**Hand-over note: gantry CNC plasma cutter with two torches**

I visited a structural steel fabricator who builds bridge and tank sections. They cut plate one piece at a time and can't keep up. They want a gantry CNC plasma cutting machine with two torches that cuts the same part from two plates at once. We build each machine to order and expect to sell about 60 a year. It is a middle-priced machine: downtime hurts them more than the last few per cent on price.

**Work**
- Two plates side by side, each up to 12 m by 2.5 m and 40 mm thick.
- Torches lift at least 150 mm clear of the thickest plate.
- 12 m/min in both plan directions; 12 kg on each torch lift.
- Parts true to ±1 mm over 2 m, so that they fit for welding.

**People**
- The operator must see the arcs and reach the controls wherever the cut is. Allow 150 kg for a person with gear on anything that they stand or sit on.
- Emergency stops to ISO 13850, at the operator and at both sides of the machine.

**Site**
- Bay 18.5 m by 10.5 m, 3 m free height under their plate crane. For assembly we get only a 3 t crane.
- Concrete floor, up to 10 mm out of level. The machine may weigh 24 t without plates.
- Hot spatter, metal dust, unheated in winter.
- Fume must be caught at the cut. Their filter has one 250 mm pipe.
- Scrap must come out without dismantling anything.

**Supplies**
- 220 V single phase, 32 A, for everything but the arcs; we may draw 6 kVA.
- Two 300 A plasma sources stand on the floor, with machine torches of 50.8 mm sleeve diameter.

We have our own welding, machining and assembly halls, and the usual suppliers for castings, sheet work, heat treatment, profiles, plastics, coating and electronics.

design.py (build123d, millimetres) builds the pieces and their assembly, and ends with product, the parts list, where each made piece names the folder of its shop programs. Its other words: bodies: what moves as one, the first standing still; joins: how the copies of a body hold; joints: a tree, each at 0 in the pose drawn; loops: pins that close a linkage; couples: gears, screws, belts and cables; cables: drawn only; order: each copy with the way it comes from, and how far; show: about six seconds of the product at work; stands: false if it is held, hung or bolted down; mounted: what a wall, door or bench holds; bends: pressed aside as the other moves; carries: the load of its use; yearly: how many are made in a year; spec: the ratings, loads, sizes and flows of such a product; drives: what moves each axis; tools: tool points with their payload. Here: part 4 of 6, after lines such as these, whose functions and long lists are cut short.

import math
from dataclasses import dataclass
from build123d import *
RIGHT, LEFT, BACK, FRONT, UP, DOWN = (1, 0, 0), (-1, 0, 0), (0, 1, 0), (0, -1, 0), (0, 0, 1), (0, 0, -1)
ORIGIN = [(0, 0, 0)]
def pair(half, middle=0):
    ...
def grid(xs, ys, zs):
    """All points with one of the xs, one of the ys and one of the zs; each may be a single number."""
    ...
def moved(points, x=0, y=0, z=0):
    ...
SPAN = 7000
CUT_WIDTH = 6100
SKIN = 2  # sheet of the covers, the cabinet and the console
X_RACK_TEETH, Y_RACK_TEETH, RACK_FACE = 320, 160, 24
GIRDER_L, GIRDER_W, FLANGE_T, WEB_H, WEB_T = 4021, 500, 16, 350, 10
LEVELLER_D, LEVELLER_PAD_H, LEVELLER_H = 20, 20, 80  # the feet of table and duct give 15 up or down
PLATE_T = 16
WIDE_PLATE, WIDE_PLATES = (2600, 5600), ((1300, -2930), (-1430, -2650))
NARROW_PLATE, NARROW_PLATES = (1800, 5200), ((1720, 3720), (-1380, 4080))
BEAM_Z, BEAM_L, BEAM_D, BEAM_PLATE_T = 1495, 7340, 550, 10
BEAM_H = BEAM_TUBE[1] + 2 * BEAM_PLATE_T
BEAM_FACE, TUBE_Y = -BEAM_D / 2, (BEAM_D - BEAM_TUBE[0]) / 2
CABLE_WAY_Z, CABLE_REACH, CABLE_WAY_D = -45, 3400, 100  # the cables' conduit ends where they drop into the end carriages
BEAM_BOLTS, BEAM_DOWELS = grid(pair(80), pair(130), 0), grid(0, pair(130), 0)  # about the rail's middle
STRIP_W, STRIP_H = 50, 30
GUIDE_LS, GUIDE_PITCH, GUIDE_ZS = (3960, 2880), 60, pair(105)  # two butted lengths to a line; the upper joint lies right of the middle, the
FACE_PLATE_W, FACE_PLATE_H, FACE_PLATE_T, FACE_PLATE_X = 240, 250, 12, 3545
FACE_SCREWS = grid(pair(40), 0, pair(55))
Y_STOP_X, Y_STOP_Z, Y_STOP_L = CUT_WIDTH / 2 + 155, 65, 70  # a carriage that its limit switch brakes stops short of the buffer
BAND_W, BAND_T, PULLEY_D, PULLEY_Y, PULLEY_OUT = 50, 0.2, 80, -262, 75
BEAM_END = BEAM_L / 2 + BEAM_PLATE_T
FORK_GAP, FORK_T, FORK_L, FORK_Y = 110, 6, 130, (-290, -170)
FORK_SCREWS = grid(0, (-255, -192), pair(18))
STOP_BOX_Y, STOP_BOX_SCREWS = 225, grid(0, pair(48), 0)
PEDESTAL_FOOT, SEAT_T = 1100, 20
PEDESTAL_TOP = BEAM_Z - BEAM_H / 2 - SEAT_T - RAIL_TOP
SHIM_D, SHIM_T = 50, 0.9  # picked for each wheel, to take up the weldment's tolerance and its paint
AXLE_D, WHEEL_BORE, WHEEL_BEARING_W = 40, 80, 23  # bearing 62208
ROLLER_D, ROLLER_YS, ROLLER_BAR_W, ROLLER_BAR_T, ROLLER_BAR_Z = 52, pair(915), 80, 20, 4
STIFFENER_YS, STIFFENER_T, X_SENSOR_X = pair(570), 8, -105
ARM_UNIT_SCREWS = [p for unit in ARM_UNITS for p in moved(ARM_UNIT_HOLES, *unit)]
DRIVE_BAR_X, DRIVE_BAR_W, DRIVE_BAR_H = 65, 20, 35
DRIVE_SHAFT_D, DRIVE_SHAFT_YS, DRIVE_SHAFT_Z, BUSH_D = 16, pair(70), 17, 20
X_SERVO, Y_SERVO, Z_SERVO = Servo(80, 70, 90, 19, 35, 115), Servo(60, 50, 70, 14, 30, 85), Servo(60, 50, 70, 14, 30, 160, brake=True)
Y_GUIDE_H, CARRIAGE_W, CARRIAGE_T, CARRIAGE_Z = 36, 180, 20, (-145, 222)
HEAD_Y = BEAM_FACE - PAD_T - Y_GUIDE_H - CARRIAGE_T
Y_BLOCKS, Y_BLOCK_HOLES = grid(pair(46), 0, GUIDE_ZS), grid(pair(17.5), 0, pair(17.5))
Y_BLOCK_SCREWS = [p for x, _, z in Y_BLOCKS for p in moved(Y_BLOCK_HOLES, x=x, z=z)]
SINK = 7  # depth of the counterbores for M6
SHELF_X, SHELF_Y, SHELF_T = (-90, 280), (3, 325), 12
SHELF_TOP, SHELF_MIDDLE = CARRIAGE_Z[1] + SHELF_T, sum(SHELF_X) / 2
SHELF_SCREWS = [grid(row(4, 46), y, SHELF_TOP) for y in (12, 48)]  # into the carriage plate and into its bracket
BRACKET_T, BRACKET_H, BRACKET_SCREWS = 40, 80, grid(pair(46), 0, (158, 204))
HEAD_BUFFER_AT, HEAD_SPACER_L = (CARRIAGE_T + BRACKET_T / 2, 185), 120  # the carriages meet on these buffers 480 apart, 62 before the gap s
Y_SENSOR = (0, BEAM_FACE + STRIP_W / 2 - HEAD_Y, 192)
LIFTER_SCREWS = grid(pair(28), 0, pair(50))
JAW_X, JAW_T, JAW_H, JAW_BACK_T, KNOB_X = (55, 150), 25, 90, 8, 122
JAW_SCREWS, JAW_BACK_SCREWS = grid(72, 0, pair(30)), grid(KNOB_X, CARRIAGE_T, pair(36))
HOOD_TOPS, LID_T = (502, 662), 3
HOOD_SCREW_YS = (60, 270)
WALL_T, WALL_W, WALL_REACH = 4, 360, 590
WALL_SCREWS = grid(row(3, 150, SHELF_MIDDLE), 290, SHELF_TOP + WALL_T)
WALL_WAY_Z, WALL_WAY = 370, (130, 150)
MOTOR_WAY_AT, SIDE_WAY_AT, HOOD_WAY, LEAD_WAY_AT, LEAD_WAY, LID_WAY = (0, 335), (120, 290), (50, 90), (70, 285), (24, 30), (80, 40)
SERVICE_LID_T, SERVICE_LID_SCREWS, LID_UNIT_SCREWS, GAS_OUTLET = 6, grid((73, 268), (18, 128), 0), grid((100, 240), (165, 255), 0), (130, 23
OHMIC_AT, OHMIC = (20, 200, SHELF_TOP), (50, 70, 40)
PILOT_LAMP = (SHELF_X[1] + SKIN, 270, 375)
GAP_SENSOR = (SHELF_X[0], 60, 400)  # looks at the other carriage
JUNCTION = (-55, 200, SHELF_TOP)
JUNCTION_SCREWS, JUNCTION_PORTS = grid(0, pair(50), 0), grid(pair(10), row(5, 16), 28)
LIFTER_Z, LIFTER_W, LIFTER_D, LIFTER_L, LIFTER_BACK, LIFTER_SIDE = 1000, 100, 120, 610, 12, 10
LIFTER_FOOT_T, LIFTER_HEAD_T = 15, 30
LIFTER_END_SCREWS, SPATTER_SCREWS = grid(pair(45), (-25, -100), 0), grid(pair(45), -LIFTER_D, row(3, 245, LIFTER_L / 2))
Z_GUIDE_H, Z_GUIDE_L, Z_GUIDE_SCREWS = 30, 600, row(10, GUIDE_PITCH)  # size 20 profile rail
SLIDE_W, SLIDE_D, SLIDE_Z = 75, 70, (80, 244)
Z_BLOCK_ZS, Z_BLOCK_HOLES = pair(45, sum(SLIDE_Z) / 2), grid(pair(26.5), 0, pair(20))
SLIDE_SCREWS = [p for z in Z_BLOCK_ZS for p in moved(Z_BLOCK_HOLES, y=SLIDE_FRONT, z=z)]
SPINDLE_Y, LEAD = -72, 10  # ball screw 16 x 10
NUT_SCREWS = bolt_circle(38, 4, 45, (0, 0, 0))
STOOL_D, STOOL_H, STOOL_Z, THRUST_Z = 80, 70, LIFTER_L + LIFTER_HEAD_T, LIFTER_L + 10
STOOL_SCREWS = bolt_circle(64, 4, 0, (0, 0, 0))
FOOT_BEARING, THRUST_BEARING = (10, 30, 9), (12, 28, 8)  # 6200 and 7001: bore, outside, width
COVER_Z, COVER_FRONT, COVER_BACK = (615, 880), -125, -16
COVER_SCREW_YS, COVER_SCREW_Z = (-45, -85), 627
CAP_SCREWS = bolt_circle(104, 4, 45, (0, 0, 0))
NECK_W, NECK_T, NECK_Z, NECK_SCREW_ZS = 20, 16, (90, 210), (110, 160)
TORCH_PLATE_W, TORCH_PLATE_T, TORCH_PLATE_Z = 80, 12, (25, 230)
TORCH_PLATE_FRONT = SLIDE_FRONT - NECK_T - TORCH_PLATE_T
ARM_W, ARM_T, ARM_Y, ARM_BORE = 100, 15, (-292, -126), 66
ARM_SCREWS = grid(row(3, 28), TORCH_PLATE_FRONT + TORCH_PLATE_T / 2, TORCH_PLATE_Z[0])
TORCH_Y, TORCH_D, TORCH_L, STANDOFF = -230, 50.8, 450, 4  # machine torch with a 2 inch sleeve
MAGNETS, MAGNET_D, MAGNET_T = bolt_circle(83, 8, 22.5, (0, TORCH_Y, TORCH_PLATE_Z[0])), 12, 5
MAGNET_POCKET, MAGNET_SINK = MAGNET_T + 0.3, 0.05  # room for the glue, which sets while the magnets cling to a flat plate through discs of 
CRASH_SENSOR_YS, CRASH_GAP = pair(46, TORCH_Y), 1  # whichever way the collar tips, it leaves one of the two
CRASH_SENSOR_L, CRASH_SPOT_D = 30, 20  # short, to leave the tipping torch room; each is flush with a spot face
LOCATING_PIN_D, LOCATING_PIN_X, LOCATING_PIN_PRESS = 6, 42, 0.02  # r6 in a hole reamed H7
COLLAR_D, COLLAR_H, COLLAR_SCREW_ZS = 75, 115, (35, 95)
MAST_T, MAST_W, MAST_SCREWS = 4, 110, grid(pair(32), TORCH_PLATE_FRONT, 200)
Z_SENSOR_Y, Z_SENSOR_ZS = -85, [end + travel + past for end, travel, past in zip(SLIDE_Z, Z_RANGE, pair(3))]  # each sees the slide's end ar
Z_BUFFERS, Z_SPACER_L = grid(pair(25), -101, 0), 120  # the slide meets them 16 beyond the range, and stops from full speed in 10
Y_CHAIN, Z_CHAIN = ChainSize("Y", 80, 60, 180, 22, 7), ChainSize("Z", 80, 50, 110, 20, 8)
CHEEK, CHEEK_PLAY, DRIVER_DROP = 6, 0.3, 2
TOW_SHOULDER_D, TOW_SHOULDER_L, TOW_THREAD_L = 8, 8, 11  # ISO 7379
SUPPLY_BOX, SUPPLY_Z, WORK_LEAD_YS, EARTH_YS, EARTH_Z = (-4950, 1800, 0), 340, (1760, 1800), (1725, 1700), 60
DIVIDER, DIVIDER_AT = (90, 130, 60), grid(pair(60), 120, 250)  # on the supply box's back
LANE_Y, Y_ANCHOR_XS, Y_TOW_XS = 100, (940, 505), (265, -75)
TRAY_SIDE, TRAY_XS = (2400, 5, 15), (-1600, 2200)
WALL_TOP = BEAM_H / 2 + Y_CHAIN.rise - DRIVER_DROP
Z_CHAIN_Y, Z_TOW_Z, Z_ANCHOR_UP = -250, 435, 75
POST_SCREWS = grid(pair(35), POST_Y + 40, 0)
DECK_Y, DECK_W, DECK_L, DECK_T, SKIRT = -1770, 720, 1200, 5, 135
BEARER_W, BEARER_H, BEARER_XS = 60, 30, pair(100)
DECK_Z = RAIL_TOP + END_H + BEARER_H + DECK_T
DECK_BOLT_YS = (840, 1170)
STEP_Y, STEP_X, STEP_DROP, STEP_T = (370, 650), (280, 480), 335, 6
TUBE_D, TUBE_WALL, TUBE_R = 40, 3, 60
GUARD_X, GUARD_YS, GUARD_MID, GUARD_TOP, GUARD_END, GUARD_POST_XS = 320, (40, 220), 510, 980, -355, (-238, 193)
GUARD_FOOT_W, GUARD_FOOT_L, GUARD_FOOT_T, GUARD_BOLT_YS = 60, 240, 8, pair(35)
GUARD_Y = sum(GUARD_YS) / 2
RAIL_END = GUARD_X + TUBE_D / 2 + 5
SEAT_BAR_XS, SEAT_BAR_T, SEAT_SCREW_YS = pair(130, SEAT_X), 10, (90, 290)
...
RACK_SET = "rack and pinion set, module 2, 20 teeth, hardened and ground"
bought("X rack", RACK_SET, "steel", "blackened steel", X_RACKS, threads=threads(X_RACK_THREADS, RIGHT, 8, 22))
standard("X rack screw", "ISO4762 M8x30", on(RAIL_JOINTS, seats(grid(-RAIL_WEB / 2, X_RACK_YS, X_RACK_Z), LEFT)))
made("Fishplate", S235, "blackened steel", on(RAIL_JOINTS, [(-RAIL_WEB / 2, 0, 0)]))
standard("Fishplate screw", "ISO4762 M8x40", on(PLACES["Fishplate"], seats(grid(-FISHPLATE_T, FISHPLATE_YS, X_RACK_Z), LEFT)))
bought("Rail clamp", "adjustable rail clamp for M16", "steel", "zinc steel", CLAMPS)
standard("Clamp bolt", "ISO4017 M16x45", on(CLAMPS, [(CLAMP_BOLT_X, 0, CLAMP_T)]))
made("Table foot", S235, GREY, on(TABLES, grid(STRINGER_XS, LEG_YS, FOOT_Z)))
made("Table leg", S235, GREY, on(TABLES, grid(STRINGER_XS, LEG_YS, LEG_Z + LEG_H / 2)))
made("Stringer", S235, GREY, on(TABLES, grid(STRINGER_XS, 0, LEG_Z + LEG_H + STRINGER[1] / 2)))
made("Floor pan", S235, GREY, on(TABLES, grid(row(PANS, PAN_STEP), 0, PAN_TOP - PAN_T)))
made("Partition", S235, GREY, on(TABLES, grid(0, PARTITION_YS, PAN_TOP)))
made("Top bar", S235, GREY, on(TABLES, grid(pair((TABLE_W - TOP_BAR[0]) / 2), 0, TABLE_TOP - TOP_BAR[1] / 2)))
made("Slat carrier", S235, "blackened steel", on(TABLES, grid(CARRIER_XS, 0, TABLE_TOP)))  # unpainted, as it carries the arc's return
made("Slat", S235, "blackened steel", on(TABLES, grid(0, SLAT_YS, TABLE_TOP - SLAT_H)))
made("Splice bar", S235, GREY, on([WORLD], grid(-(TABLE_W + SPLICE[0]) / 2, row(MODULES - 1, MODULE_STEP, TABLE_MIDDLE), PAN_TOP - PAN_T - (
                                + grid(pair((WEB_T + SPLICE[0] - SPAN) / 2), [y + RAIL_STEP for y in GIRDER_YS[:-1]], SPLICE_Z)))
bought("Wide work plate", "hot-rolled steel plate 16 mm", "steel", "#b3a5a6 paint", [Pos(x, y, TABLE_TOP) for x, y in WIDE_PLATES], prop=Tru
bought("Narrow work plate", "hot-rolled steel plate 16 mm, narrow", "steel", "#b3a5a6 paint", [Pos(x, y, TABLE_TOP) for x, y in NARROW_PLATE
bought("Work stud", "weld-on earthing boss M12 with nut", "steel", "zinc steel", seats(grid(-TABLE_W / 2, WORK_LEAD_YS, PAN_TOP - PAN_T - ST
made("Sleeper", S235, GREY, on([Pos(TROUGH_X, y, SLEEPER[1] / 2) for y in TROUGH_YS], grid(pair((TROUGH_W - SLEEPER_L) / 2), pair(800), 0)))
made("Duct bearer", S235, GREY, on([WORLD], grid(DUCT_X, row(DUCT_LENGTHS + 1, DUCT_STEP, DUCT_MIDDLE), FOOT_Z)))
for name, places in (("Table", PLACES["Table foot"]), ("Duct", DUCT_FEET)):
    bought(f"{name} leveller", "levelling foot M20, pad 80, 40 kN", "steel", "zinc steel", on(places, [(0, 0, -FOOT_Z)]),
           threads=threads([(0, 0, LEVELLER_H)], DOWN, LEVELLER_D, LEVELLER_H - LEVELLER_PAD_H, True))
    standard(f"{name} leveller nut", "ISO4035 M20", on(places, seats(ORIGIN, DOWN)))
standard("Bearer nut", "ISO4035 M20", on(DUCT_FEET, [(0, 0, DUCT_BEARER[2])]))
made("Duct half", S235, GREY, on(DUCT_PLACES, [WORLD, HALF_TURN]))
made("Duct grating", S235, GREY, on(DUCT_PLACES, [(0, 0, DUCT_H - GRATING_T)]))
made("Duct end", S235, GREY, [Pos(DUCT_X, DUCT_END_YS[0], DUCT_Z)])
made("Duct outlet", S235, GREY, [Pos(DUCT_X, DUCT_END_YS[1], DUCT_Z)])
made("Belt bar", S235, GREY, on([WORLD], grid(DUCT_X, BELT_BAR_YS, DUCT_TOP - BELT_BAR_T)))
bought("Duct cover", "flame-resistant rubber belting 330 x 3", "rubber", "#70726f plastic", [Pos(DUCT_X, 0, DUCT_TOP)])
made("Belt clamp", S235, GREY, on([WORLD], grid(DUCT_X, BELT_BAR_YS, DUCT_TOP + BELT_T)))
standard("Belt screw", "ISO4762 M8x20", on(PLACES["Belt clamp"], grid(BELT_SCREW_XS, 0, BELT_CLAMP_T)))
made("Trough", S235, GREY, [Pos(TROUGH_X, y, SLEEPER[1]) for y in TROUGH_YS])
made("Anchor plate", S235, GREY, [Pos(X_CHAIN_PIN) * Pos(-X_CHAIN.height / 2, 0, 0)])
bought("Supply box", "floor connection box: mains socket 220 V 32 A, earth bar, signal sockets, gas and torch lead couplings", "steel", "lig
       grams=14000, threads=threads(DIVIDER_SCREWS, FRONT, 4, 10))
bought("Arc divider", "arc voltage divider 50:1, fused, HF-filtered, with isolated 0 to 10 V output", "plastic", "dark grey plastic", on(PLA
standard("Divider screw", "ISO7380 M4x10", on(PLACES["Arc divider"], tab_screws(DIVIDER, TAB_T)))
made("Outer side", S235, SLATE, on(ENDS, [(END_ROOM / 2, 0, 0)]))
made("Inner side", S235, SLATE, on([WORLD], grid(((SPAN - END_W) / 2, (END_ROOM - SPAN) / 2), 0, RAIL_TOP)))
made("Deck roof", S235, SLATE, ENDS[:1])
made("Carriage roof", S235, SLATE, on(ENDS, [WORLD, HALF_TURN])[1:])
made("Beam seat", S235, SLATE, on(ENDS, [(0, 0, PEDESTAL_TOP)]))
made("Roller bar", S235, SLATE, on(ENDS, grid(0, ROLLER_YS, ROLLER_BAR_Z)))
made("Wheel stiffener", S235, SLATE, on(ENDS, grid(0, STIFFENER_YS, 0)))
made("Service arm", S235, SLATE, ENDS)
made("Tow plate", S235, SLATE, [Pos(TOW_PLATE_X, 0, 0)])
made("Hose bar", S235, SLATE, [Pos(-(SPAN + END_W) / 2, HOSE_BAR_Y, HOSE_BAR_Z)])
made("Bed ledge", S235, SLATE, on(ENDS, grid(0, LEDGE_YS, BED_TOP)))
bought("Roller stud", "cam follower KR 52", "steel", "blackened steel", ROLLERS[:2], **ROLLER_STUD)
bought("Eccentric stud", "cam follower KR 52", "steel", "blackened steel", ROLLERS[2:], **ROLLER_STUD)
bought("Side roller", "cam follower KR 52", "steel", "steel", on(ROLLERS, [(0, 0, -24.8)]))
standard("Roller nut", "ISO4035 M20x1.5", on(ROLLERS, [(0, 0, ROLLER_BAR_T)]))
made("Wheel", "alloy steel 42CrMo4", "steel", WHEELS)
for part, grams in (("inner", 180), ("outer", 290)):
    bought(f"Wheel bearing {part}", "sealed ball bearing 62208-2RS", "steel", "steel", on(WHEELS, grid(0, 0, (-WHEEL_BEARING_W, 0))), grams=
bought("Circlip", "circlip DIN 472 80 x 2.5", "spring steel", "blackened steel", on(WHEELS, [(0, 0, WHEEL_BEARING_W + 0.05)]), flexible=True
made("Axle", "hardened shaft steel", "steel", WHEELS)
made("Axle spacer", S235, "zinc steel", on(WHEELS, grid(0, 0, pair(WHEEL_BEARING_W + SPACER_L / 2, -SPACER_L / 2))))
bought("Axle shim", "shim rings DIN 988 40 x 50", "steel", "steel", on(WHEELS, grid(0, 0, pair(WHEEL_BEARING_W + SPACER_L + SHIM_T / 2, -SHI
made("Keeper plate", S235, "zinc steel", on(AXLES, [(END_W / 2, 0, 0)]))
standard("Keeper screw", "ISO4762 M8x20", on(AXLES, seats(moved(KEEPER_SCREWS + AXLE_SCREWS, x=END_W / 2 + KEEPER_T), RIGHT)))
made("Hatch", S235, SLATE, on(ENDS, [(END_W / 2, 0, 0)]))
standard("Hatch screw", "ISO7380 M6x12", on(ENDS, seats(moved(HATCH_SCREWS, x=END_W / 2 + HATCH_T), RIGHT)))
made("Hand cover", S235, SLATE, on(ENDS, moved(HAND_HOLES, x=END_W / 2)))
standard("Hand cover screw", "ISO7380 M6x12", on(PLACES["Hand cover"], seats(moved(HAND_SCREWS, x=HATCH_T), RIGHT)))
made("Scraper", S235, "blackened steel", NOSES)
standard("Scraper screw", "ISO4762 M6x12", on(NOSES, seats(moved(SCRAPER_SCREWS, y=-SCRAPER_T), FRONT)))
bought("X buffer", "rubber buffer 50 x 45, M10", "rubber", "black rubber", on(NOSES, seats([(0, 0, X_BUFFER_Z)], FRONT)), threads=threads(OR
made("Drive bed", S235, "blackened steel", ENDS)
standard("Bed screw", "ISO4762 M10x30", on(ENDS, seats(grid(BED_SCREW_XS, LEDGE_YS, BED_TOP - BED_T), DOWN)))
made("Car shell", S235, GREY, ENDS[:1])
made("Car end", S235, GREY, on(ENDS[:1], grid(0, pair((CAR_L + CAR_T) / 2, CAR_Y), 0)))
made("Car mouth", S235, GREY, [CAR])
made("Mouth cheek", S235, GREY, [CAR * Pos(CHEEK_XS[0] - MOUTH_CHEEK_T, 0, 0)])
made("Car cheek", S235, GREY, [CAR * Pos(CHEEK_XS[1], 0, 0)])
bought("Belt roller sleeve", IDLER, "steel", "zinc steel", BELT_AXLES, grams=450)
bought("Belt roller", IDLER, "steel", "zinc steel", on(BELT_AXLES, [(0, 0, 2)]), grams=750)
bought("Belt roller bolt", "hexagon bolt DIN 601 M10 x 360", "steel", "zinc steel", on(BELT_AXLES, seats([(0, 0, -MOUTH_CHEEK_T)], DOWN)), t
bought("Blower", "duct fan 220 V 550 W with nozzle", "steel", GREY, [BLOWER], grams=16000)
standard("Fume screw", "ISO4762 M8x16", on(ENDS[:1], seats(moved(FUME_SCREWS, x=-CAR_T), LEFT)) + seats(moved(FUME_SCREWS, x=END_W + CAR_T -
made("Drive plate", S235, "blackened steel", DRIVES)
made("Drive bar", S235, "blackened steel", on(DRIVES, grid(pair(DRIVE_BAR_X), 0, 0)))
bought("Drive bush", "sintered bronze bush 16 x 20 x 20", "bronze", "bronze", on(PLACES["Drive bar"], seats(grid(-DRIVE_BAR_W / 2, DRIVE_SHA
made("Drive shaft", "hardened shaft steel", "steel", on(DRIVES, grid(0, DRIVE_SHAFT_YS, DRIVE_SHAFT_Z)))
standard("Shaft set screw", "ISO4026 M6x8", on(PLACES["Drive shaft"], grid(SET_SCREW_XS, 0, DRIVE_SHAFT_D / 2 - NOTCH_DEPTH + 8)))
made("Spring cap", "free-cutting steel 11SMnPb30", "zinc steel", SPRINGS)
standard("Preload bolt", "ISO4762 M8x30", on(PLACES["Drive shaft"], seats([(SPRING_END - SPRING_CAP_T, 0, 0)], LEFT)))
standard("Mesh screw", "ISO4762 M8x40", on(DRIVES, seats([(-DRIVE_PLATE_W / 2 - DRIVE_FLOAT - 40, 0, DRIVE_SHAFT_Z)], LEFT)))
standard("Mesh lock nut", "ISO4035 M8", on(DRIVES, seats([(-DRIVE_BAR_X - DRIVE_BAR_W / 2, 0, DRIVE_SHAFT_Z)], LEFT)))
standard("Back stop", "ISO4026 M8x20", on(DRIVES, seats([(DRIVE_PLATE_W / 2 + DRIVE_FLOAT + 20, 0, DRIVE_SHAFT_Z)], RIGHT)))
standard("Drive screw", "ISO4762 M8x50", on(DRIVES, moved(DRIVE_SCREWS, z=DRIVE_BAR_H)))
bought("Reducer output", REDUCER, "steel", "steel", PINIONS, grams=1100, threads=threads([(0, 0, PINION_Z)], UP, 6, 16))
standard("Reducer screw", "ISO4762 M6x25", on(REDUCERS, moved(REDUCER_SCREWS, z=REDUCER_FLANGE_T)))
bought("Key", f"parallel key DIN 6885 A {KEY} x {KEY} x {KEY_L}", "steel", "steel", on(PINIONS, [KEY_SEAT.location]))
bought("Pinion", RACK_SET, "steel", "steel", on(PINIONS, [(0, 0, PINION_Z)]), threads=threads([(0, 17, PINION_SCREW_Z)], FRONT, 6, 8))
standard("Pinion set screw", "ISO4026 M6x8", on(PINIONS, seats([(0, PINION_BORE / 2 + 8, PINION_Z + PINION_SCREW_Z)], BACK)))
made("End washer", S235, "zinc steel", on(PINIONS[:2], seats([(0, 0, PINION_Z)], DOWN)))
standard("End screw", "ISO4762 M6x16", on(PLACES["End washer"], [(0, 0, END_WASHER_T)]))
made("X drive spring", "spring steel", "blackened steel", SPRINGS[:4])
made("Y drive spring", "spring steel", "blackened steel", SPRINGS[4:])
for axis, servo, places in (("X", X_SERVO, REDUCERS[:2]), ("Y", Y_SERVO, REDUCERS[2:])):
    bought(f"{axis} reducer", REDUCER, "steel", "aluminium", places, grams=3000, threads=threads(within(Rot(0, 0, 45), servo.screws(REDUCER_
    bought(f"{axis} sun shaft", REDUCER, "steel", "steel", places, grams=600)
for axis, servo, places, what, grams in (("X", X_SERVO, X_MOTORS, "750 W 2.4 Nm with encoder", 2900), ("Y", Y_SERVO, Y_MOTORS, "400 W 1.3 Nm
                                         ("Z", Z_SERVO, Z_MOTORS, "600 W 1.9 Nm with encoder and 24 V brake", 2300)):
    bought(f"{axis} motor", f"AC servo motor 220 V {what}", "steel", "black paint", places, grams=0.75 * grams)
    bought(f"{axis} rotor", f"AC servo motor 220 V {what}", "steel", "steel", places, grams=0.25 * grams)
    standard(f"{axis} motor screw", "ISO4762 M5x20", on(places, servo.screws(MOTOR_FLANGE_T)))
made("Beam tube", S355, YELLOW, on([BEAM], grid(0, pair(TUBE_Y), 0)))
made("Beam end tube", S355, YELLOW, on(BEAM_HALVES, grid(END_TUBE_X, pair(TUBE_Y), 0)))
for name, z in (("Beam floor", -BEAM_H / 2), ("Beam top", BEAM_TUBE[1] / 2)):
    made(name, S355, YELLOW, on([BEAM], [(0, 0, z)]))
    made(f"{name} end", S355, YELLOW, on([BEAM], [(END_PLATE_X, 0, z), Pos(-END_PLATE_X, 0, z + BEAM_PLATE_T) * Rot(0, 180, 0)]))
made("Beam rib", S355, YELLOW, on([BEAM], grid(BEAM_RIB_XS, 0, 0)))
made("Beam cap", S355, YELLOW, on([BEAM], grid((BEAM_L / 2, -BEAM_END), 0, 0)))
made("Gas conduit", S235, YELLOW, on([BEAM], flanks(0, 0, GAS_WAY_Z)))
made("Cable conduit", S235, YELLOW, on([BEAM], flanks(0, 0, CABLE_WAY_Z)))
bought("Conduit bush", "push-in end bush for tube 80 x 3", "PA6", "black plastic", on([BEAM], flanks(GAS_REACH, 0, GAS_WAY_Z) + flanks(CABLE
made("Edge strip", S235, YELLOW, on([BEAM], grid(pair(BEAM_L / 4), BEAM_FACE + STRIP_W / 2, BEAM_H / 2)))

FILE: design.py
made("Tray side", S235, YELLOW, on([BEAM], grid(TRAY_XS, pair(Y_CHAIN.width / 2 + 4, LANE_Y), BEAM_H / 2)))
made("Guide pad", S235, YELLOW, PADS)
made("Y stop", S235, YELLOW, on(on([BEAM], grid(pair(Y_STOP_X), BEAM_FACE, Y_STOP_Z)), [Rot(90, 0, 0)]))
made("Y limit dog", S235, YELLOW, on([BEAM], grid(pair(CUT_WIDTH / 2 + 34), BEAM_FACE + STRIP_W / 2, BEAM_H / 2 + STRIP_H)))
made("Outrigger", S235, YELLOW, on([CABINET], grid(OUTRIGGER_XS, BEAM_D / 2 - CABINET_AT[1], -OUTRIGGER[1] / 2)))
standard("Beam bolt", "ISO4762 M16x30", on(ENDS, moved(BEAM_BOLTS, z=PEDESTAL_TOP + SEAT_T + BEAM_PLATE_T)))
standard("Dowel", "ISO2338 12x28", on(ENDS, moved(BEAM_DOWELS, z=PEDESTAL_TOP + 2)))
Y_GUIDE = "linear guide size 25, rails matched for butting, and sealed blocks"
for name, places in zip(("Y guide", "Short Y guide"), GUIDES):
    bought(name, Y_GUIDE, "steel", "steel", on(places, [Rot(0, 90, 0)]))
bought("Y block", Y_GUIDE, "steel", "steel", on(on(HEADS, moved(Y_BLOCKS, y=CARRIAGE_T + Y_GUIDE_H)), [Rot(0, 90, 0)]), grams=510, threads=threads(moved(Y_BLOCK_HOLES, y=-Y_GUIDE_H), BACK, 6, 9))
standard("Y guide screw", "ISO4762 M6x25", [p for length, places in zip(GUIDE_LS, GUIDES) for p in on(places, seats(grid(guide_screws(length), -13, 0), FRONT))])
bought("Y rack", RACK_SET, "steel", "blackened steel", Y_RACKS)
standard("Y rack screw", "ISO4762 M6x25", on([BEAM], moved(Y_RACK_THREADS, z=BEAM_H / 2 + RACK_FACE - SINK)))
made("Face plate", S235, YELLOW, on(BEAM_HALVES, [(FACE_PLATE_X, BEAM_FACE, 0)]))
standard("Face screw", "ISO4762 M6x20", on(PLACES["Face plate"], seats(moved(FACE_SCREWS, y=-FACE_PLATE_T), FRONT)))
made("Pulley fork", S235, YELLOW, on(BEAM_HALVES, [(BEAM_END, 0, 0)]))
standard("Fork screw", "ISO4762 M8x16", on(PLACES["Pulley fork"], seats(moved(FORK_SCREWS, x=FORK_T), RIGHT)))
bought("Pulley sleeve", "flanged idler pulley 80 x 50 on sealed bearings", "steel", "zinc steel", PULLEYS)
bought("Pulley", "flanged idler pulley 80 x 50 on sealed bearings", "aluminium", "aluminium", PULLEYS)
standard("Pulley bolt", "ISO4762 M12x140", on(PULLEYS, [(0, 0, FORK_GAP / 2 + FORK_T)]))
standard("Pulley nut", "ISO7040 M12", on(PULLEYS, seats([(0, 0, -FORK_GAP / 2 - FORK_T)], DOWN)))
bought("Band", "steel band 50 x 0.2, joined endless once threaded", "spring steel", "steel", on([BEAM], [(0, PULLEY_Y, 0)]), flexible=True)
bought("Stop box", "emergency stop button in a case, two channels", "plastic", "red plastic", STOP_BOXES, grams=250)
standard("Stop box screw", "ISO7380 M4x10", on(STOP_BOXES, moved(STOP_BOX_SCREWS, z=TAB_T)))

# Carriages
made("Carriage plate", ALUMINIUM, "aluminium", HEADS)
standard("Y block screw", "ISO4762 M6x20", on(HEADS, seats(moved(Y_BLOCK_SCREWS, y=SINK), FRONT)))
bought("Y buffer", "rubber buffer 20 x 20, M6", "rubber", "black rubber", on(HEADS, flanks(CARRIAGE_W / 2, CARRIAGE_T / 2, Y_STOP_Z)), threads=threads(ORIGIN, DOWN, 6, 10, True))
made("Band jaw", ALUMINIUM, "aluminium", HEADS)
standard("Jaw screw", "ISO4762 M6x25", on(HEADS, seats(moved(JAW_SCREWS, y=SINK), FRONT)))
made("Jaw back", S235, "zinc steel", HEADS)
standard("Jaw back screw", "ISO4762 M6x35", on(HEADS, seats(JAW_BACK_SCREWS, FRONT)))
bought("Knob", "star knob 40 with stud M8 x 30", "plastic", "black plastic", on(HEADS, seats([(KNOB_X, CARRIAGE_T + JAW_T - 2, 0)], FRONT)), grams=40, threads=threads(ORIGIN, UP, 8, 30, True))
standard("Knob nut", "ISO4035 M8", on(HEADS, seats([(KNOB_X, CARRIAGE_T, 0)], FRONT)))
made("Shelf bracket", ALUMINIUM, "aluminium", HEADS)
standard("Bracket screw", "ISO4762 M8x25", on(HEADS, seats(moved(BRACKET_SCREWS, y=9), FRONT)))
HEAD_SPACER, Z_SPACER, BOARD_SPACER = (10, HEAD_SPACER_L, 16), (6, Z_SPACER_L, 10), (3, BOARD_LIFT, 6)  # thread, length, stud
bought("Head spacer", "hexagon spacer M10 x 120, male and female", "steel", "zinc steel", on(HEADS, flanks(CARRIAGE_W / 2, *HEAD_BUFFER_AT))[::3], threads=standoff_threads(*HEAD_SPACER))
bought("Head buffer", "rubber buffer 40 x 30, M10", "rubber", "black rubber", on(PLACES["Head spacer"], [(0, 0, HEAD_SPACER_L)]), threads=threads(ORIGIN, DOWN, 10, 10, True))

made("Shelf", ALUMINIUM, "aluminium", HEADS)
standard("Shelf screw", "ISO4762 M6x25", on(HEADS, sum(SHELF_SCREWS, [])))
made("Tow wall", S235, CHARCOAL, HEADS)
standard("Wall screw", "ISO4762 M6x16", on(HEADS, WALL_SCREWS))
made("Near hood", DC01, "#74797c paint", HEADS[:1])
made("Far hood", DC01, CHARCOAL, HEADS[1:])
made("Hood lid", DC01, CHARCOAL, LIDS)
standard("Hood screw", "ISO7380 M4x10", on(HEADS, flanks(SHELF_X[1] - SHELF_MIDDLE + SKIN, HOOD_SCREW_YS, SHELF_TOP - SHELF_T / 2, SHELF_MIDDLE)))
made("Chain post", S235, "black paint", LIDS)
standard("Post screw", "ISO4762 M6x12", on(LIDS, moved(POST_SCREWS, z=MAST_T)))
made("Service lid", S235, CHARCOAL, LIDS)
LID_UNITS, LID_UNIT_THREADS = on(LIDS, [(0, 0, SERVICE_LID_T)]), threads(LID_UNIT_SCREWS, UP, 6, 12)
bought("Torch console", "plasma torch connect console", "steel", "#26272a paint", LID_UNITS[:1], grams=9300, threads=LID_UNIT_THREADS)
bought("Valve block", "plasma gas valve block 24 V", "aluminium", "#8fa59a paint", LID_UNITS[1:], grams=4500, threads=LID_UNIT_THREADS)
standard("Lid unit screw", "ISO4762 M6x16", on(LIDS, seats(LID_UNIT_SCREWS, DOWN)))
standard("Lid screw", "ISO7380 M6x16", on(LIDS, moved(SERVICE_LID_SCREWS, z=SERVICE_LID_T)))
bought("Sensor box", "sensor distribution box, 10 sockets", "plastic", "black plastic", on(HEADS, [JUNCTION]), grams=150)
standard("Sensor box screw", "ISO7380 M4x10", on(PLACES["Sensor box"], moved(JUNCTION_SCREWS, z=TAB_T)))
bought("Ohmic sensor", "isolated ohmic plate sensor 24 V, cut off from the shield while the arc burns", "plastic", "dark grey plastic", on(HEADS, [OHMIC_AT]), grams=150)
standard("Ohmic screw", "ISO7380 M4x10", on(PLACES["Ohmic sensor"], tab_screws(OHMIC, TAB_T)))
BUTTON, RING_NUT = dict(grams=45, threads=threads(ORIGIN, DOWN, 22, 16, True, 1)), dict(threads=threads(ORIGIN, UP, 22, 6, pitch=1))
bought("Pilot lamp", "pilot lamp 22 mm, 24 V", "plastic", "#2448d8 plastic", on(HEADS[1:], seats([PILOT_LAMP], RIGHT)), **BUTTON)
bought("Pilot lamp nut", "ring nut M22 x 1", "plastic", "black plastic", on(HEADS[1:], seats(moved([PILOT_LAMP], x=-SKIN), LEFT)), **RING_NUT)
BARREL, BARREL_NUT = dict(grams=30, threads=threads(ORIGIN, UP, 12, 46, True, 1)), dict(threads=threads(ORIGIN, UP, 12, 4, pitch=1))
bought("Gap switch", "ultrasonic proximity switch M12 x 1, 24 V", "brass", "chrome", on(HEADS[:1], seats(moved([GAP_SENSOR], x=-46), RIGHT)), **BARREL)
bought("Gap switch nut", "thin nut M12 x 1", "brass", "chrome", on(HEADS[:1], seats(moved([GAP_SENSOR], x=-SKIN), LEFT)), **BARREL_NUT)
TOWER_UNIT = "signal tower 24 V 5 W, three lamps"
bought("Tower stem", TOWER_UNIT, "aluminium", "aluminium", [TOWER_FOOT], grams=420, threads=threads(ORIGIN, DOWN, 12, 20, True))
for k, (name, colour) in enumerate((("Green", "#35c98c"), ("Amber", "#e8872a"), ("Red", "#c8262c"))):
    bought(f"{name} lens", TOWER_UNIT, "PC", f"{colour} plastic", [TOWER_FOOT * Pos(0, 0, LAMP_Z + k * LAMP_H)], grams=70)
standard("Tower nut", "ISO4032 M12", on([TOWER_FOOT], seats([(0, 0, -WALL_T)], DOWN)))

# Lifters and torches
made("Lifter body", "aluminium 6063-T6", "aluminium", LIFTERS)
standard("Lifter screw", "ISO4762 M6x25", on(HEADS, seats(moved(LIFTER_SCREWS, y=-LIFTER_BACK), FRONT)))
made("Lifter foot", ALUMINIUM, "aluminium", LIFTERS)
standard("Foot screw", "ISO4762 M5x25", on(LIFTERS, seats(moved(LIFTER_END_SCREWS, z=-LIFTER_FOOT_T), DOWN)))
made("Lifter head", ALUMINIUM, "aluminium", LIFTERS)
standard("Head screw", "ISO4762 M5x40", on(LIFTERS, moved(LIFTER_END_SCREWS, z=STOOL_Z)))
bought("Z spacer", "hexagon spacer M6 x 120, male and female", "steel", "zinc steel", on(LIFTERS, seats(moved(Z_BUFFERS, z=LIFTER_L), DOWN)), threads=standoff_threads(*Z_SPACER))
for name, places in (("Lower Z buffer", on(LIFTERS, Z_BUFFERS)), ("Upper Z buffer", on(PLACES["Z spacer"], [(0, 0, Z_SPACER_L)]))):
    bought(name, "rubber buffer 25 x 20, M6", "rubber", "black rubber", places, threads=threads(ORIGIN, DOWN, 6, 10, True))
Z_GUIDE, BALL_SCREW = "linear guide size 20, rail and flanged blocks", "ball screw 16 x 10 with flange nut, ends machined"
bought("Z guide", Z_GUIDE, "steel", "steel", on(LIFTERS, [(0, -LIFTER_BACK, LIFTER_L / 2)]))
standard("Z guide screw", "ISO4762 M5x20", on(PLACES["Z guide"], seats(grid(0, -9, Z_GUIDE_SCREWS), FRONT)))
bought("Z block", Z_GUIDE, "steel", "steel", on(LIFTERS, grid(0, -LIFTER_BACK, Z_BLOCK_ZS)), grams=400, threads=threads(moved(Z_BLOCK_HOLES, y=-Z_GUIDE_H), BACK, 6, 10))
made("Slide", ALUMINIUM, "aluminium", LIFTERS)
standard("Slide screw", "ISO4762 M6x70", on(LIFTERS, seats(moved(SLIDE_SCREWS, y=SINK), FRONT)))
bought("Ball screw", BALL_SCREW, "steel", "steel", SPINDLES, threads=threads([(0, 0, LOCK_NUT_Z + 10)], DOWN, 12, 12, True, 1))
bought("Ball nut", BALL_SCREW, "steel", "steel", on(SPINDLES, [(0, 0, SLIDE_Z[1])]))
standard("Nut screw", "ISO4762 M5x20", on(PLACES["Ball nut"], moved(NUT_SCREWS, z=10)))
for part in ("inner", "outer"):
    bought(f"Foot bearing {part}", "sealed ball bearing 6200-2RS", "steel", "steel", on(SPINDLES, [(0, 0, -FOOT_BEARING[2])]))
    bought(f"Thrust bearing {part}", "angular contact ball bearing 7001, paired", "steel", "steel", on(SPINDLES, grid(0, 0, (THRUST_Z, THRUST_Z + THRUST_BEARING[2]))))
bought("Lock nut", "bearing lock nut M12 x 1", "steel", "blackened steel", on(SPINDLES, [(0, 0, LOCK_NUT_Z)]), threads=threads(ORIGIN, UP, 12, 10, pitch=1))
bought("Thrust shim", "shim rings DIN 988 20 x 28", "steel", "steel", on(SPINDLES, [(0, 0, LOCK_NUT_Z)]))
bought("Coupling", "bellows clamp coupling 10 / 14, 10 Nm", "aluminium", "aluminium", on(SPINDLES, [(0, 0, COUPLING_Z)]))
made("Motor stool", ALUMINIUM, "aluminium", on(SPINDLES, [(0, 0, STOOL_Z)]))
standard("Stool screw", "ISO4762 M5x70", on(PLACES["Motor stool"], moved(STOOL_SCREWS, z=STOOL_H - 10)))
made("Spatter cover", DC01, "#23282f paint", LIFTERS)
made("Motor cover", DC01, "#9a9a94 paint", LIFTERS)
made("Motor lid", DC01, "#9a9a94 paint", on(LIFTERS, [(0, 0, COVER_Z[1])]))
made("Motor cap", "PA12", "#77797a plastic", on(SPINDLES, [(0, 0, COVER_Z[1] + SKIN)]))
standard("Spatter screw", "ISO7380 M4x10", on(LIFTERS, seats(moved(SPATTER_SCREWS, y=-SKIN), FRONT)))
standard("Cover screw", "ISO7380 M4x10", on(LIFTERS, flanks(LIFTER_W / 2 + SKIN, COVER_SCREW_YS, COVER_SCREW_Z)))
standard("Cap screw", "ISO7380 M4x8", on(PLACES["Motor cap"], moved(CAP_SCREWS, z=3)))
made("Neck", ALUMINIUM, "aluminium", LIFTERS)
made("Torch plate", ALUMINIUM, "#23282f paint", LIFTERS)
standard("Neck screw", "ISO4762 M6x40", on(LIFTERS, seats(grid(0, TORCH_PLATE_FRONT, NECK_SCREW_ZS), FRONT)))
made("Torch arm", ALUMINIUM, "aluminium", LIFTERS)
standard("Arm screw", "ISO4762 M6x30", on(LIFTERS, seats(moved(ARM_SCREWS, z=-ARM_T), DOWN)))
standard("Magnet", f"MAGNET {MAGNET_D}x{MAGNET_T}", on(LIFTERS, moved(MAGNETS, z=-MAGNET_T - MAGNET_SINK)))
bought("Locating pin", "hardened and ground locating pin 6 r6 x 14, bullet nose", "steel", "steel", on(LIFTERS, [(LOCATING_PIN_X, TORCH_Y, TORCH_PLATE_Z[0])]))
made("Breakaway collar", "free-cutting steel 11SMnPb30", "zinc steel", on(LIFTERS, [(0, TORCH_Y, TORCH_PLATE_Z[0])]))
standard("Collar screw", "ISO4026 M8x12", on(PLACES["Breakaway collar"], seats(grid(0, -TORCH_D / 2 - 12, COLLAR_SCREW_ZS), FRONT)))
made("Chain mast", S235, "#23282f paint", LIFTERS)
standard("Mast screw", "ISO4762 M6x16", on(LIFTERS, seats(moved(MAST_SCREWS, y=-MAST_T), FRONT)))
TORCH = "plasma machine torch 300 A with consumables"
bought("Torch", TORCH, "stainless steel", "stainless steel", TIPS, grams=1900)
bought("Swirl ring", TORCH, "PTFE", "white plastic", TIPS)
for name in ("Electrode", "Nozzle", "Shield cap"):
    bought(name, TORCH, "copper", "copper", TIPS)
SHORT_BARREL = dict(grams=20, threads=threads(ORIGIN, UP, 12, CRASH_SENSOR_L, True, 1))
for name, nut_z, places in (("X limit switch", ROLLER_BAR_Z + ROLLER_BAR_T + 10, on(ENDS, grid(X_SENSOR_X, ROLLER_YS, -10))),
                            ("Y limit switch", SHELF_TOP - Y_SENSOR[2], on(HEADS, [Y_SENSOR])),
                            ("Z limit switch", (LIFTER_W - SLIDE_W) / 2 - 2, on(LIFTERS, flanks(SLIDE_W / 2 + 2, Z_SENSOR_Y, Z_SENSOR_ZS)[::3])),
                            ("Crash switch", ARM_T - CRASH_GAP, on(LIFTERS, seats(grid(0, CRASH_SENSOR_YS, TORCH_PLATE_Z[0] - CRASH_GAP), DOWN)))):
    what, barrel = ("short, flush, weld-field immune, 3 mm", SHORT_BARREL) if name == "Crash switch" else ("4 mm on all metals", BARREL)
    bought(name, f"inductive proximity switch M12 x 1, 24 V, {what}", "brass", "chrome", places, **barrel)
    bought(f"{name} nut", "thin nut M12 x 1", "brass", "chrome", on(places, [(0, 0, nut_z)]), **BARREL_NUT)

# Energy chains
for chains in (X_CHAINS, Y_CHAINS, Z_CHAINS):
    size = chains[0].size
    what = f"energy chain {size.height} x {size.width}, pitch {size.pitch}, with strain-relief end brackets"
    bought(f"{size.name} chain link", what, "PA6-GF30", "black plastic", [p for c in chains for p in c.links])
    bought(f"{size.name} chain pin", what, "acetal (POM)", "white plastic", [p for c in chains for p in c.pins] + [p for c in chains for p in c.driver_pins])
    bought(f"{size.name} chain anchor", what, "PA6-GF30", "black plastic", [c.anchor for c in chains])
    bought(f"{size.name} chain driver", what, "PA6-GF30", "black plastic", [c.driver for c in chains])
    standard(f"{size.name} anchor screw", "ISO4762 M6x16", [p for c in chains for p in c.anchor_screws])
    if size.lift:
        bought(f"{size.name} driver screw", f"shoulder screw ISO 7379 {TOW_SHOULDER_D} x {TOW_SHOULDER_L}, M6", "steel", "blackened steel", chains[0].driver_screws,
               threads=threads([(0, 0, -TOW_SHOULDER_L)], DOWN, 6, TOW_THREAD_L, True))
    else:
        standard(f"{size.name} driver screw", "ISO4762 M6x16", [p for c in chains for p in c.driver_screws])

# Platform and console
made("Deck", S235, "#66788e paint", [DECK])
made("Deck bearer", S235, "#66788e paint", on([DECK], grid(BEARER_XS, 0, -DECK_T)))
made("Step cheek", S235, "#66788e paint", on([DECK], grid(0, STEP_Y, 0)))
made("Step tread", S235, "#66788e paint", [DECK])
made("Column", S235, "#66788e paint", [COLUMN_FOOT])
made("Column cap", S235, "#66788e paint", [COLUMN_FOOT * Pos(0, 0, COLUMN_L)])
standard("Deck bolt", "ISO7380 M10x45", on([DECK], grid(BEARER_XS, DECK_BOLT_YS, 0)))
made("Guard foot", S235, YELLOW, on([DECK], grid(pair(GUARD_X), GUARD_Y, 0)))
made("Guard leg", S235, YELLOW, on([DECK], grid(pair(GUARD_X), GUARD_YS, 0)[:3]))
for name, y in zip(("Mid rail", "Seat rail"), GUARD_YS):
    made(name, S235, YELLOW, [DECK * Pos(0, y, GUARD_MID)])
made("Top rail", S235, YELLOW, [DECK])
made("Guard post", S235, YELLOW, on([DECK], grid(GUARD_POST_XS, GUARD_YS[0], GUARD_MID)))
made("Rail cap", S235, YELLOW, on([DECK], seats(TOP_RAIL_PATH[-1:] + grid(-RAIL_END, GUARD_YS, GUARD_MID), LEFT) + seats([(RAIL_END, GUARD_YS[0], GUARD_MID)], RIGHT)))
standard("Guard bolt", "ISO7380 M10x30", on(PLACES["Guard foot"], grid(0, GUARD_BOLT_YS, GUARD_FOOT_T)))
standard("Guard nut", "ISO7040 M10", on(PLACES["Guard foot"], seats(grid(0, GUARD_BOLT_YS, -DECK_T), DOWN)))
made("Seat bar", S235, YELLOW, on([DECK], grid(SEAT_BAR_XS, 0, GUARD_MID + TUBE_D / 2)))
bought("Seat", "upholstered seat pad on a plywood base with T-nuts", "plywood", "#1f2229 plastic", [DECK * Pos(0, 0, GUARD_MID + TUBE_D / 2 + SEAT_BAR_T)], grams=1800, threads=threads(SEAT_SCREWS, UP, 6, 14))
standard("Seat screw", "ISO7380 M6x20", on([DECK], seats(moved(SEAT_SCREWS, z=GUARD_MID + TUBE_D / 2), DOWN)))
made("Console front", DC01, "#5c6168 paint", [CONSOLE])
made("Console back", DC01, "#5c6168 paint", [CONSOLE])
made("Console side", DC01, "#c9cacb paint", on([CONSOLE], grid(pair((CONSOLE_W - SKIN) / 2), 0, 0)))
made("Mouse pocket", DC01, "#5c6168 paint", [DESK * Pos(*POCKET_AT, -SKIN)])
made("Console bar", S235, "#5c6168 paint", on([CONSOLE], grid(0, -SKIN, CONSOLE_BAR_ZS)))
standard("Console bolt", "ISO4762 M8x20", on([CONSOLE], seats(moved(CONSOLE_BOLTS, x=COLUMN_SHIFT, y=-SKIN - CONSOLE_BAR_T), FRONT)))
bought("Computer", "CNC computer 24 V 40 W with EtherCAT", "aluminium", "aluminium", [CONSOLE * COMPUTER_SEAT], grams=2200)
standard("Computer screw", "ISO7380 M4x6", on(PLACES["Computer"], tab_screws(COMPUTER, TAB_T)))
bought("Monitor", "touch monitor 27 inch, 24 V 30 W", "plastic", "#25282b plastic", [SCREEN * Pos(0, MONITOR_V, 0)], grams=5500)
bought("Screen", "touch monitor 27 inch, 24 V 30 W", "glass", "#cfe2df plastic", [SCREEN * Pos(0, MONITOR_V, 2)], grams=1400)
bought("Keyboard", "panel keyboard, USB", "plastic", "black plastic", [DESK * Pos(*KEYBOARD_AT, 0)], grams=900)
standard("Bezel screw", "ISO7380 M4x10", on(PLACES["Monitor"], moved(MONITOR_SCREWS, z=BEZEL_T)) + on(PLACES["Keyboard"], moved(KEYBOARD_SCREWS, z=BEZEL_T)))
made("Button strip", "aluminium 5052-H32", "aluminium", [SCREEN * Pos(0, BUTTON_V, 0)])
bought("Button", "push button 22 mm", "plastic", "#c9cdd1 plastic", on([SCREEN], grid(BUTTON_US, BUTTON_V, SKIN)), **BUTTON)
bought("Stop disc", "backing disc 60 for an emergency stop, ISO 13850", "plastic", "yellow plastic", on([SCREEN], [(STOP_U, BUTTON_V, SKIN)]))
bought("Stop button", "emergency stop button 22 mm, two channels", "plastic", "red plastic", on(PLACES["Stop disc"], [(0, 0, STOP_DISC[1])]), **BUTTON)
bought("Button nut", "ring nut M22 x 1", "plastic", "black plastic", on([SCREEN], seats(grid([*BUTTON_US, STOP_U], BUTTON_V, -SKIN), DOWN)), **RING_NUT)

# Cabinet and services
for name in ("Cabinet front", "Cabinet roof", "Cabinet floor", "Cabinet end"):
    made(name, DC01, CHARCOAL, [CABINET])
made("Mounting panel", S235, CHARCOAL, [CABINET])
for name, x in zip(("Low tie bracket", "High tie bracket"), TIE_XS):
    made(name, DC01, CHARCOAL, [CABINET * Pos(x, CABINET_WAY[0], 0)])
made("Cabinet back", DC01, CHARCOAL, [CABINET * Pos(0, CABINET_D - SKIN, 0)])
made("Cabinet door", DC01, CHARCOAL, on([CABINET], grid(DOOR_XS, CABINET_D + GASKET_T, CABINET_H / 2)))
bought("Door gasket", "self-adhesive EPDM foam strip 20 x 4", "foam", "black rubber", PLACES["Cabinet door"])

standard("Door screw", "ISO7380 M4x12", on(PLACES["Cabinet door"], seats(moved(DOOR_SCREWS, y=SKIN), BACK)))
standard("Cabinet bolt", "ISO4762 M6x10", on([CABINET], grid(OUTRIGGER_XS, CABINET_BOLT_YS, SKIN)))
bought("Cabinet fan", "filter fan 120 mm, IP54, 24 V 5 W", "plastic", "black plastic", [CABINET * FAN_SEAT], grams=350)
standard("Fan screw", "ISO7380 M4x8", on(PLACES["Cabinet fan"], moved(FAN_SCREWS, z=TAB_T)))
bought("Outlet filter", "outlet grille 120 mm with filter mat, IP54", "plastic", "black plastic", [CABINET * OUTLET_SEAT], grams=120)
standard("Outlet screw", "ISO7380 M4x8", on(PLACES["Outlet filter"], moved(FAN_SCREWS, z=TAB_T)))
for name, seat, size in (("Floor", FLOOR_ENTRY, INLET_SIZE), ("Wall", WALL_ENTRY, WAY_SIZE)):
    bought(f"{name} entry plate", f"split cable entry plate for {size[0]} x {size[1]}, with seal and inserts, IP54", "PA6", "black plastic", [CABINET * seat])
    standard(f"{name} entry screw", "ISO7380 M4x16", on([CABINET * seat], seats(entry_screws(size, -ENTRY_T), DOWN)))
bought("Servo amplifier", "servo amplifier 220 V, 5.5 A, 17 A peak, EtherCAT, safe torque off", "plastic", "black plastic", [CABINET * on_panel(x, UNIT_Z) for x in AMPLIFIER_XS], grams=1200)
bought("Mains filter", "mains filter 250 V 40 A", "steel", "zinc steel", [CABINET * on_panel(FILTER_X, UNIT_Z)], grams=700)
bought("Power supply", "power supply 220 V to 24 V 10 A", "aluminium", "aluminium", [CABINET * on_panel(POWER_SUPPLY_X, UNIT_Z)], grams=1000)
standard("Panel screw", "ISO7380 M4x8", on([CABINET], seats(moved(PANEL_SCREWS, y=TAB_T), BACK)))
bought("Hat rail", "top-hat rail EN 60715, 35 x 7.5", "steel", "zinc steel", [CABINET * on_panel(x, HAT_RAIL_Z) for x in DOOR_XS])
standard("Hat rail screw", "ISO7380 M4x8", on(PLACES["Hat rail"], grid(HAT_RAIL_SCREWS, 0, 1)))
for name, what, finish, grams in (("Breaker", "circuit breaker, 2 poles, 32 A", "white", 250), ("Contactor", "contactor 32 A, coil 24 V", "dark grey", 530),
                                  ("Branch breakers", "bank of 8 circuit breakers, 6 and 10 A", "white", 950),
                                  ("Safety relay", "safety relay 24 V, two channels, 3 instant and 3 delayed contacts", "yellow", 350),
                                  ("IO station", "EtherCAT I/O station 24 V: 32 inputs, 16 outputs, 2 isolated analogue inputs", "light grey", 600),
                                  ("Terminal strip", "terminal strip, 100 ways and earth", "grey", 1100)):
    bought(name, f"{what}, with rail clip", "plastic", f"{finish} plastic", [CABINET * on_panel(HAT_UNITS[name][0], HAT_RAIL_Z)], grams=grams)
made("Interface board", "FR4", "green", [CABINET * on_panel(x, UNIT_Z, BOARD_LIFT) for x in BOARD_XS])
bought("Standoff", "hexagon spacer M3 x 10, male and female", "brass", "brass", on([CABINET], seats(STANDOFFS, BACK)), threads=standoff_threads(*BOARD_SPACER))
standard("Board screw", "ISO4762 M3x6", on(PLACES["Standoff"], [(0, 0, BOARD_LIFT + BOARD_T)]))
GAS_CONSOLE_H, ISOLATOR_H = 350, 260
bought("Gas console", "gas regulator console, plasma and shield gas for two torches", "steel", "#d5dade paint", [GAS_CONSOLE], grams=11000)
bought("Isolator", "mains isolator switch 32 A in a case", "steel", "#aab4c2 paint", [ISOLATOR], grams=3500)
standard("Arm unit screw", "ISO4762 M6x12", on(ENDS[:1], moved(ARM_UNIT_SCREWS, z=CHEEK)))

# Clinch nuts, earth studs and grommets, each with the copy that it sits in
HOST = {}


def seated(name, hosts):
    """The places of a piece, from a list of them for each host."""
    for k, host in enumerate(host for host, places in hosts.items() for _ in places):
        HOST[f"{name}-{k + 1}"] = host
    return sum(hosts.values(), [])


def in_each(piece, places):
    return {f"{piece}-{k + 1}": on([frame], places) for k, frame in enumerate(PLACES[piece])}


standard("Clinch nut M4", "CLINCH M4", seated("Clinch nut M4", {
    **in_each("Motor lid", seats(moved(CAP_SCREWS, y=SPINDLE_Y), DOWN)),
    **in_each("Console back", seats(within(COMPUTER_SEAT, tab_screws(COMPUTER, -SKIN)), BACK)),
    "Console front-1": on(PLACES["Bezel screw"], seats([(0, 0, -BEZEL_T - SKIN)], DOWN)),
    "Cabinet back-1": on(PLACES["Door screw"], seats([(0, 0, -2 * SKIN - GASKET_T)], DOWN)) + on(PLACES["Outlet screw"], seats([(0, 0, -TAB_T - SKIN)], DOWN)),
    "Cabinet floor-1": on(PLACES["Floor entry plate"], entry_screws(INLET_SIZE, SKIN)), "Cabinet roof-1": on(PLACES["Wall entry plate"], entry_screws(WAY_SIZE, SKIN)),
    "Cabinet end-1": on(PLACES["Fan screw"], seats([(0, 0, -TAB_T - SKIN)], DOWN))}))
standard("Clinch nut M6", "CLINCH M6", seated("Clinch nut M6", {
    **in_each("Hood lid", seats(moved(POST_SCREWS + SERVICE_LID_SCREWS, z=-LID_T), DOWN)),
    **in_each("Tow wall", seats(WALL_NUTS, DOWN)), **in_each("Chain post", seats(POST_NUTS, BACK)), **in_each("Chain mast", seats(MAST_NUTS, BACK))}))
bought("Earth stud", "weld-on earthing boss M8 with nut", "steel", "zinc steel", seated("Earth stud", {
    "Girder web-3": seats([((SPAN - WEB_T) / 2, EARTH_YS[0], EARTH_Z)], LEFT), "Girder web-7": seats([(-(SPAN + WEB_T) / 2, EARTH_YS[1], EARTH_Z)], LEFT),
    "Beam end tube-2": on([BEAM], seats([(CABINET_AT[0] + CABINET_INLET[0] + FLOOR_GLANDS["beam earth"][0], BEAM_D / 2, 0)], BACK)),
    **in_each("Cabinet floor", [(1300, 200, SKIN)]), **in_each("Cabinet door", seats([(300, 0, -60)], FRONT)),
    **in_each("Tow wall", seats([(190, SHELF_Y[1] - WALL_T, 300)], FRONT))}))


def in_hoods(ways):
    return in_each("Near hood", ways) | in_each("Far hood", ways)


HOOD_FRONT, HOOD_SIDE = Plane.XZ.offset(-SHELF_Y[0]).location, Plane.YZ.offset(SHELF_X[0] - SKIN).location
for name, hosts in (
        ("Beam", in_each("Beam cap", seats([(0, 0, CABLE_WAY_Z)], RIGHT))),
        ("Column", in_each("Column", seats([(COLUMN[0] / 2 - COLUMN[2], 0, COLUMN_OUTLET_Z)], RIGHT) + seats([(0, COLUMN[2] - COLUMN[1] / 2, CONSOLE_AT[2] + CONSOLE_WAY_Z - DECK_Z)], FRONT))),
        ("Tow", in_each("Tow wall", [(SHELF_MIDDLE, LANE_Y - HEAD_Y, WALL_TOP - WALL_T), Plane.XZ.offset(-SHELF_Y[1]).location * Pos(SHELF_MIDDLE, WALL_WAY_Z)])),
        ("Hood", in_hoods([HOOD_FRONT * Pos(MOTOR_WAY_AT), HOOD_SIDE * Pos(SIDE_WAY_AT)])),
        ("Lead", in_hoods([HOOD_FRONT * Pos(LEAD_WAY_AT)])),
        ("Lid", in_each("Hood lid", [(0, Z_CHAIN_Y + Z_CHAIN.rise, -LID_T)]))):
    bought(f"{name} grommet", f"EPDM grommet strip, cut to suit the {name.lower()} opening", "rubber", "black rubber", seated(f"{name} grommet", hosts), flexible=True)


def copies(name, piece=None):
    """The piece, or the screw of that name, at each of its places."""
    piece = piece or make_screw(PIECES[name]["bought"])
    return [place * piece for place in PLACES[name]]


if __name__ == "__main__":
    assembly = Compound(children=[
        *copies("Sole plate", make_sole_plate()),  # Sole plate
        *copies("Bottom flange", make_bottom_flange()),  # Bottom flange
        *copies("Girder web", make_girder_web()),  # Girder web
        *copies("Girder rib", make_girder_rib()),  # Girder rib
        *copies("Top flange", make_top_flange()),  # Top flange
        *copies("Rail stop", make_rail_stop()),  # Rail stop
        *copies("X limit dog", make_x_limit_dog()),  # X limit dog
        *copies("Floor anchor", make_floor_anchor()),  # Floor anchor
        *copies("Jack screw"),  # Jack screw
        *copies("Jack nut", make_nut(16, 8)),  # Jack nut
        *copies("Rail", make_rail()),  # Rail
        *copies("X rack", make_x_rack()),  # X rack
        *copies("X rack screw"),  # X rack screw
        *copies("Fishplate", make_fishplate()),  # Fishplate
        *copies("Fishplate screw"),  # Fishplate screw
        *copies("Rail clamp", make_rail_clamp()),  # Rail clamp
        *copies("Clamp bolt"),  # Clamp bolt
        *copies("Table foot", make_table_foot()),  # Table foot
        *copies("Table leg", make_table_leg()),  # Table leg
        *copies("Stringer", make_stringer()),  # Stringer
        *copies("Floor pan", make_floor_pan()),  # Floor pan
        *copies("Partition", make_partition()),  # Partition
        *copies("Top bar", make_top_bar()),  # Top bar
        *copies("Slat carrier", make_slat_carrier()),  # Slat carrier
        *copies("Slat", make_slat()),  # Slat
        *copies("Splice bar", make_splice_bar()),  # Splice bar
        *copies("Wide work plate", plate(*WIDE_PLATE, PLATE_T)),  # Wide work plate
        *copies("Narrow work plate", plate(*NARROW_PLATE, PLATE_T)),  # Narrow work plate
        *copies("Work stud", make_stud(12)),  # Work stud
        *copies("Sleeper", make_sleeper()),  # Sleeper
        *copies("Duct bearer", make_duct_bearer()),  # Duct bearer
        *copies("Table leveller", make_levelling_foot()),  # Table leveller
        *copies("Table leveller nut", make_nut(LEVELLER_D, 10)),  # Table leveller nut
        *copies("Duct leveller", make_levelling_foot()),  # Duct leveller
        *copies("Duct leveller nut", make_nut(LEVELLER_D, 10)),  # Duct leveller nut
        *copies("Bearer nut", make_nut(LEVELLER_D, 10)),  # Bearer nut
        *copies("Duct half", make_duct_half()),  # Duct half
        *copies("Duct grating", make_duct_grating()),  # Duct grating
        *copies("Duct end", make_duct_end()),  # Duct end
        *copies("Duct outlet", make_duct_outlet()),  # Duct outlet
        *copies("Belt bar", make_belt_bar()),  # Belt bar
        *copies("Duct cover", make_duct_cover()),  # Duct cover
        *copies("Belt clamp", make_belt_clamp()),  # Belt clamp
        *copies("Belt screw"),  # Belt screw
        *copies("Trough", make_trough()),  # Trough
        *copies("Anchor plate", make_anchor_plate()),  # Anchor plate
        *copies("Supply box", make_supply_box()),  # Supply box
        *copies("Arc divider", make_wall_unit(DIVIDER)),  # Arc divider
        *copies("Divider screw"),  # Divider screw
        *copies("Outer side", make_outer_side()),  # Outer side
        *copies("Inner side", make_inner_side()),  # Inner side
        *copies("Deck roof", make_deck_roof()),  # Deck roof
        *copies("Carriage roof", make_carriage_roof()),  # Carriage roof
        *copies("Beam seat", make_beam_seat()),  # Beam seat
        *copies("Roller bar", make_roller_bar()),  # Roller bar
        *copies("Wheel stiffener", make_wheel_stiffener()),  # Wheel stiffener
        *copies("Service arm", make_service_arm()),  # Service arm
        *copies("Tow plate", make_tow_plate()),  # Tow plate
        *copies("Hose bar", make_hose_bar()),  # Hose bar
        *copies("Bed ledge", make_bed_ledge()),  # Bed ledge
        *copies("Roller stud", make_roller_stud()),  # Roller stud
        *copies("Eccentric stud", make_roller_stud(eccentric=True)),  # Eccentric stud
        *copies("Side roller", make_side_roller()),  # Side roller
        *copies("Roller nut", make_nut(20, 10)),  # Roller nut
        *copies("Wheel", make_wheel()),  # Wheel
        *copies("Wheel bearing inner", make_inner_ring(AXLE_D, WHEEL_BORE, WHEEL_BEARING_W)),  # Wheel bearing inner
        *copies("Wheel bearing outer", make_outer_ring(AXLE_D, WHEEL_BORE, WHEEL_BEARING_W)),  # Wheel bearing outer
        *copies("Circlip", make_circlip()),  # Circlip
        *copies("Axle", make_axle()),  # Axle
        *copies("Axle spacer", make_axle_spacer()),  # Axle spacer
        *copies("Axle shim", ring(AXLE_D + 0.2, SHIM_D, SHIM_T)),  # Axle shim
        *copies("Keeper plate", make_keeper_plate()),  # Keeper plate
        *copies("Keeper screw"),  # Keeper screw
        *copies("Hatch", make_hatch()),  # Hatch
        *copies("Hatch screw"),  # Hatch screw
        *copies("Hand cover", make_hand_cover()),  # Hand cover
        *copies("Hand cover screw"),  # Hand cover screw
        *copies("Scraper", make_scraper()),  # Scraper
        *copies("Scraper screw"),  # Scraper screw
        *copies("X buffer", make_buffer(50, 45, 10)),  # X buffer
        *copies("Drive bed", make_drive_bed()),  # Drive bed
        *copies("Bed screw"),  # Bed screw
        *copies("Car shell", make_car_shell()),  # Car shell
        *copies("Car end", make_car_end()),  # Car end
        *copies("Car mouth", make_car_mouth()),  # Car mouth
        *copies("Mouth cheek", make_mouth_cheek()),  # Mouth cheek
        *copies("Car cheek", make_car_cheek()),  # Car cheek
        *copies("Belt roller sleeve", make_belt_roller_sleeve()),  # Belt roller sleeve
        *copies("Belt roller", make_belt_roller()),  # Belt roller
        *copies("Belt roller bolt", make_screw("ISO4017 M10x360")),  # Belt roller bolt
        *copies("Blower", make_blower()),  # Blower
        *copies("Fume screw"),  # Fume screw
        *copies("Drive plate", make_drive_plate()),  # Drive plate
        *copies("Drive bar", make_drive_bar()),  # Drive bar
        *copies("Drive bush", ring(DRIVE_SHAFT_D + 0.05, BUSH_D + 0.04, DRIVE_BAR_W)),  # Drive bush
        *copies("Drive shaft", make_drive_shaft()),  # Drive shaft
        *copies("Shaft set screw"),  # Shaft set screw
        *copies("Spring cap", make_spring_cap()),  # Spring cap
        *copies("Preload bolt"),  # Preload bolt
        *copies("Mesh screw"),  # Mesh screw
        *copies("Mesh lock nut", make_nut(8, 4)),  # Mesh lock nut
        *copies("Back stop"),  # Back stop
        *copies("Drive screw"),  # Drive screw
        *copies("Reducer output", make_reducer_output()),  # Reducer output
        *copies("Reducer screw"),  # Reducer screw
        *copies("Key", make_key()),  # Key
        *copies("Pinion", make_pinion()),  # Pinion
        *copies("Pinion set screw"),  # Pinion set screw
        *copies("End washer", make_end_washer()),  # End washer
        *copies("End screw"),  # End screw
        *copies("X drive spring", make_x_drive_spring()),  # X drive spring
        *copies("Y drive spring", make_y_drive_spring()),  # Y drive spring
        *copies("X reducer", make_reducer(X_SERVO)),  # X reducer
        *copies("X sun shaft", make_sun_shaft(X_SERVO)),  # X sun shaft
        *copies("Y reducer", make_reducer(Y_SERVO)),  # Y reducer
        *copies("Y sun shaft", make_sun_shaft(Y_SERVO)),  # Y sun shaft
        *copies("X motor", make_motor(X_SERVO)),  # X motor
        *copies("X rotor", make_rotor(X_SERVO)),  # X rotor
        *copies("X motor screw"),  # X motor screw
        *copies("Y motor", make_motor(Y_SERVO)),  # Y motor
        *copies("Y rotor", make_rotor(Y_SERVO)),  # Y rotor
        *copies("Y motor screw"),  # Y motor screw
        *copies("Z motor", make_motor(Z_SERVO)),  # Z motor
        *copies("Z rotor", make_rotor(Z_SERVO)),  # Z rotor
        *copies("Z motor screw"),  # Z motor screw
        *copies("Beam tube", make_beam_tube()),  # Beam tube
        *copies("Beam end tube", make_beam_end_tube()),  # Beam end tube
        *copies("Beam floor", make_beam_floor()),  # Beam floor
        *copies("Beam floor end", make_beam_floor_end()),  # Beam floor end
        *copies("Beam top", make_beam_top()),  # Beam top
        *copies("Beam top end", make_beam_top_end()),  # Beam top end
        *copies("Beam rib", make_beam_rib()),  # Beam rib
        *copies("Beam cap", make_beam_cap()),  # Beam cap
        *copies("Gas conduit", make_gas_conduit()),  # Gas conduit
        *copies("Cable conduit", make_cable_conduit()),  # Cable conduit
        *copies("Conduit bush", make_conduit_bush()),  # Conduit bush
        *copies("Edge strip", make_edge_strip()),  # Edge strip
        *copies("Tray side", make_tray_side()),  # Tray side
        *copies("Guide pad", make_guide_pad()),  # Guide pad
        *copies("Y stop", make_y_stop()),  # Y stop
        *copies("Y limit dog", make_y_limit_dog()),  # Y limit dog
        *copies("Outrigger", make_outrigger()),  # Outrigger
        *copies("Beam bolt"),  # Beam bolt
        *copies("Dowel", make_dowel()),  # Dowel
        *copies("Y guide", make_y_guide(GUIDE_LS[0])),  # Y guide
        *copies("Short Y guide", make_y_guide(GUIDE_LS[1])),  # Short Y guide
        *copies("Y block", make_y_block()),  # Y block
        *copies("Y guide screw"),  # Y guide screw
        *copies("Y rack", make_y_rack()),  # Y rack
        *copies("Y rack screw"),  # Y rack screw
        *copies("Face plate", make_face_plate()),  # Face plate
        *copies("Face screw"),  # Face screw
        *copies("Pulley fork", make_pulley_fork()),  # Pulley fork
        *copies("Fork screw"),  # Fork screw
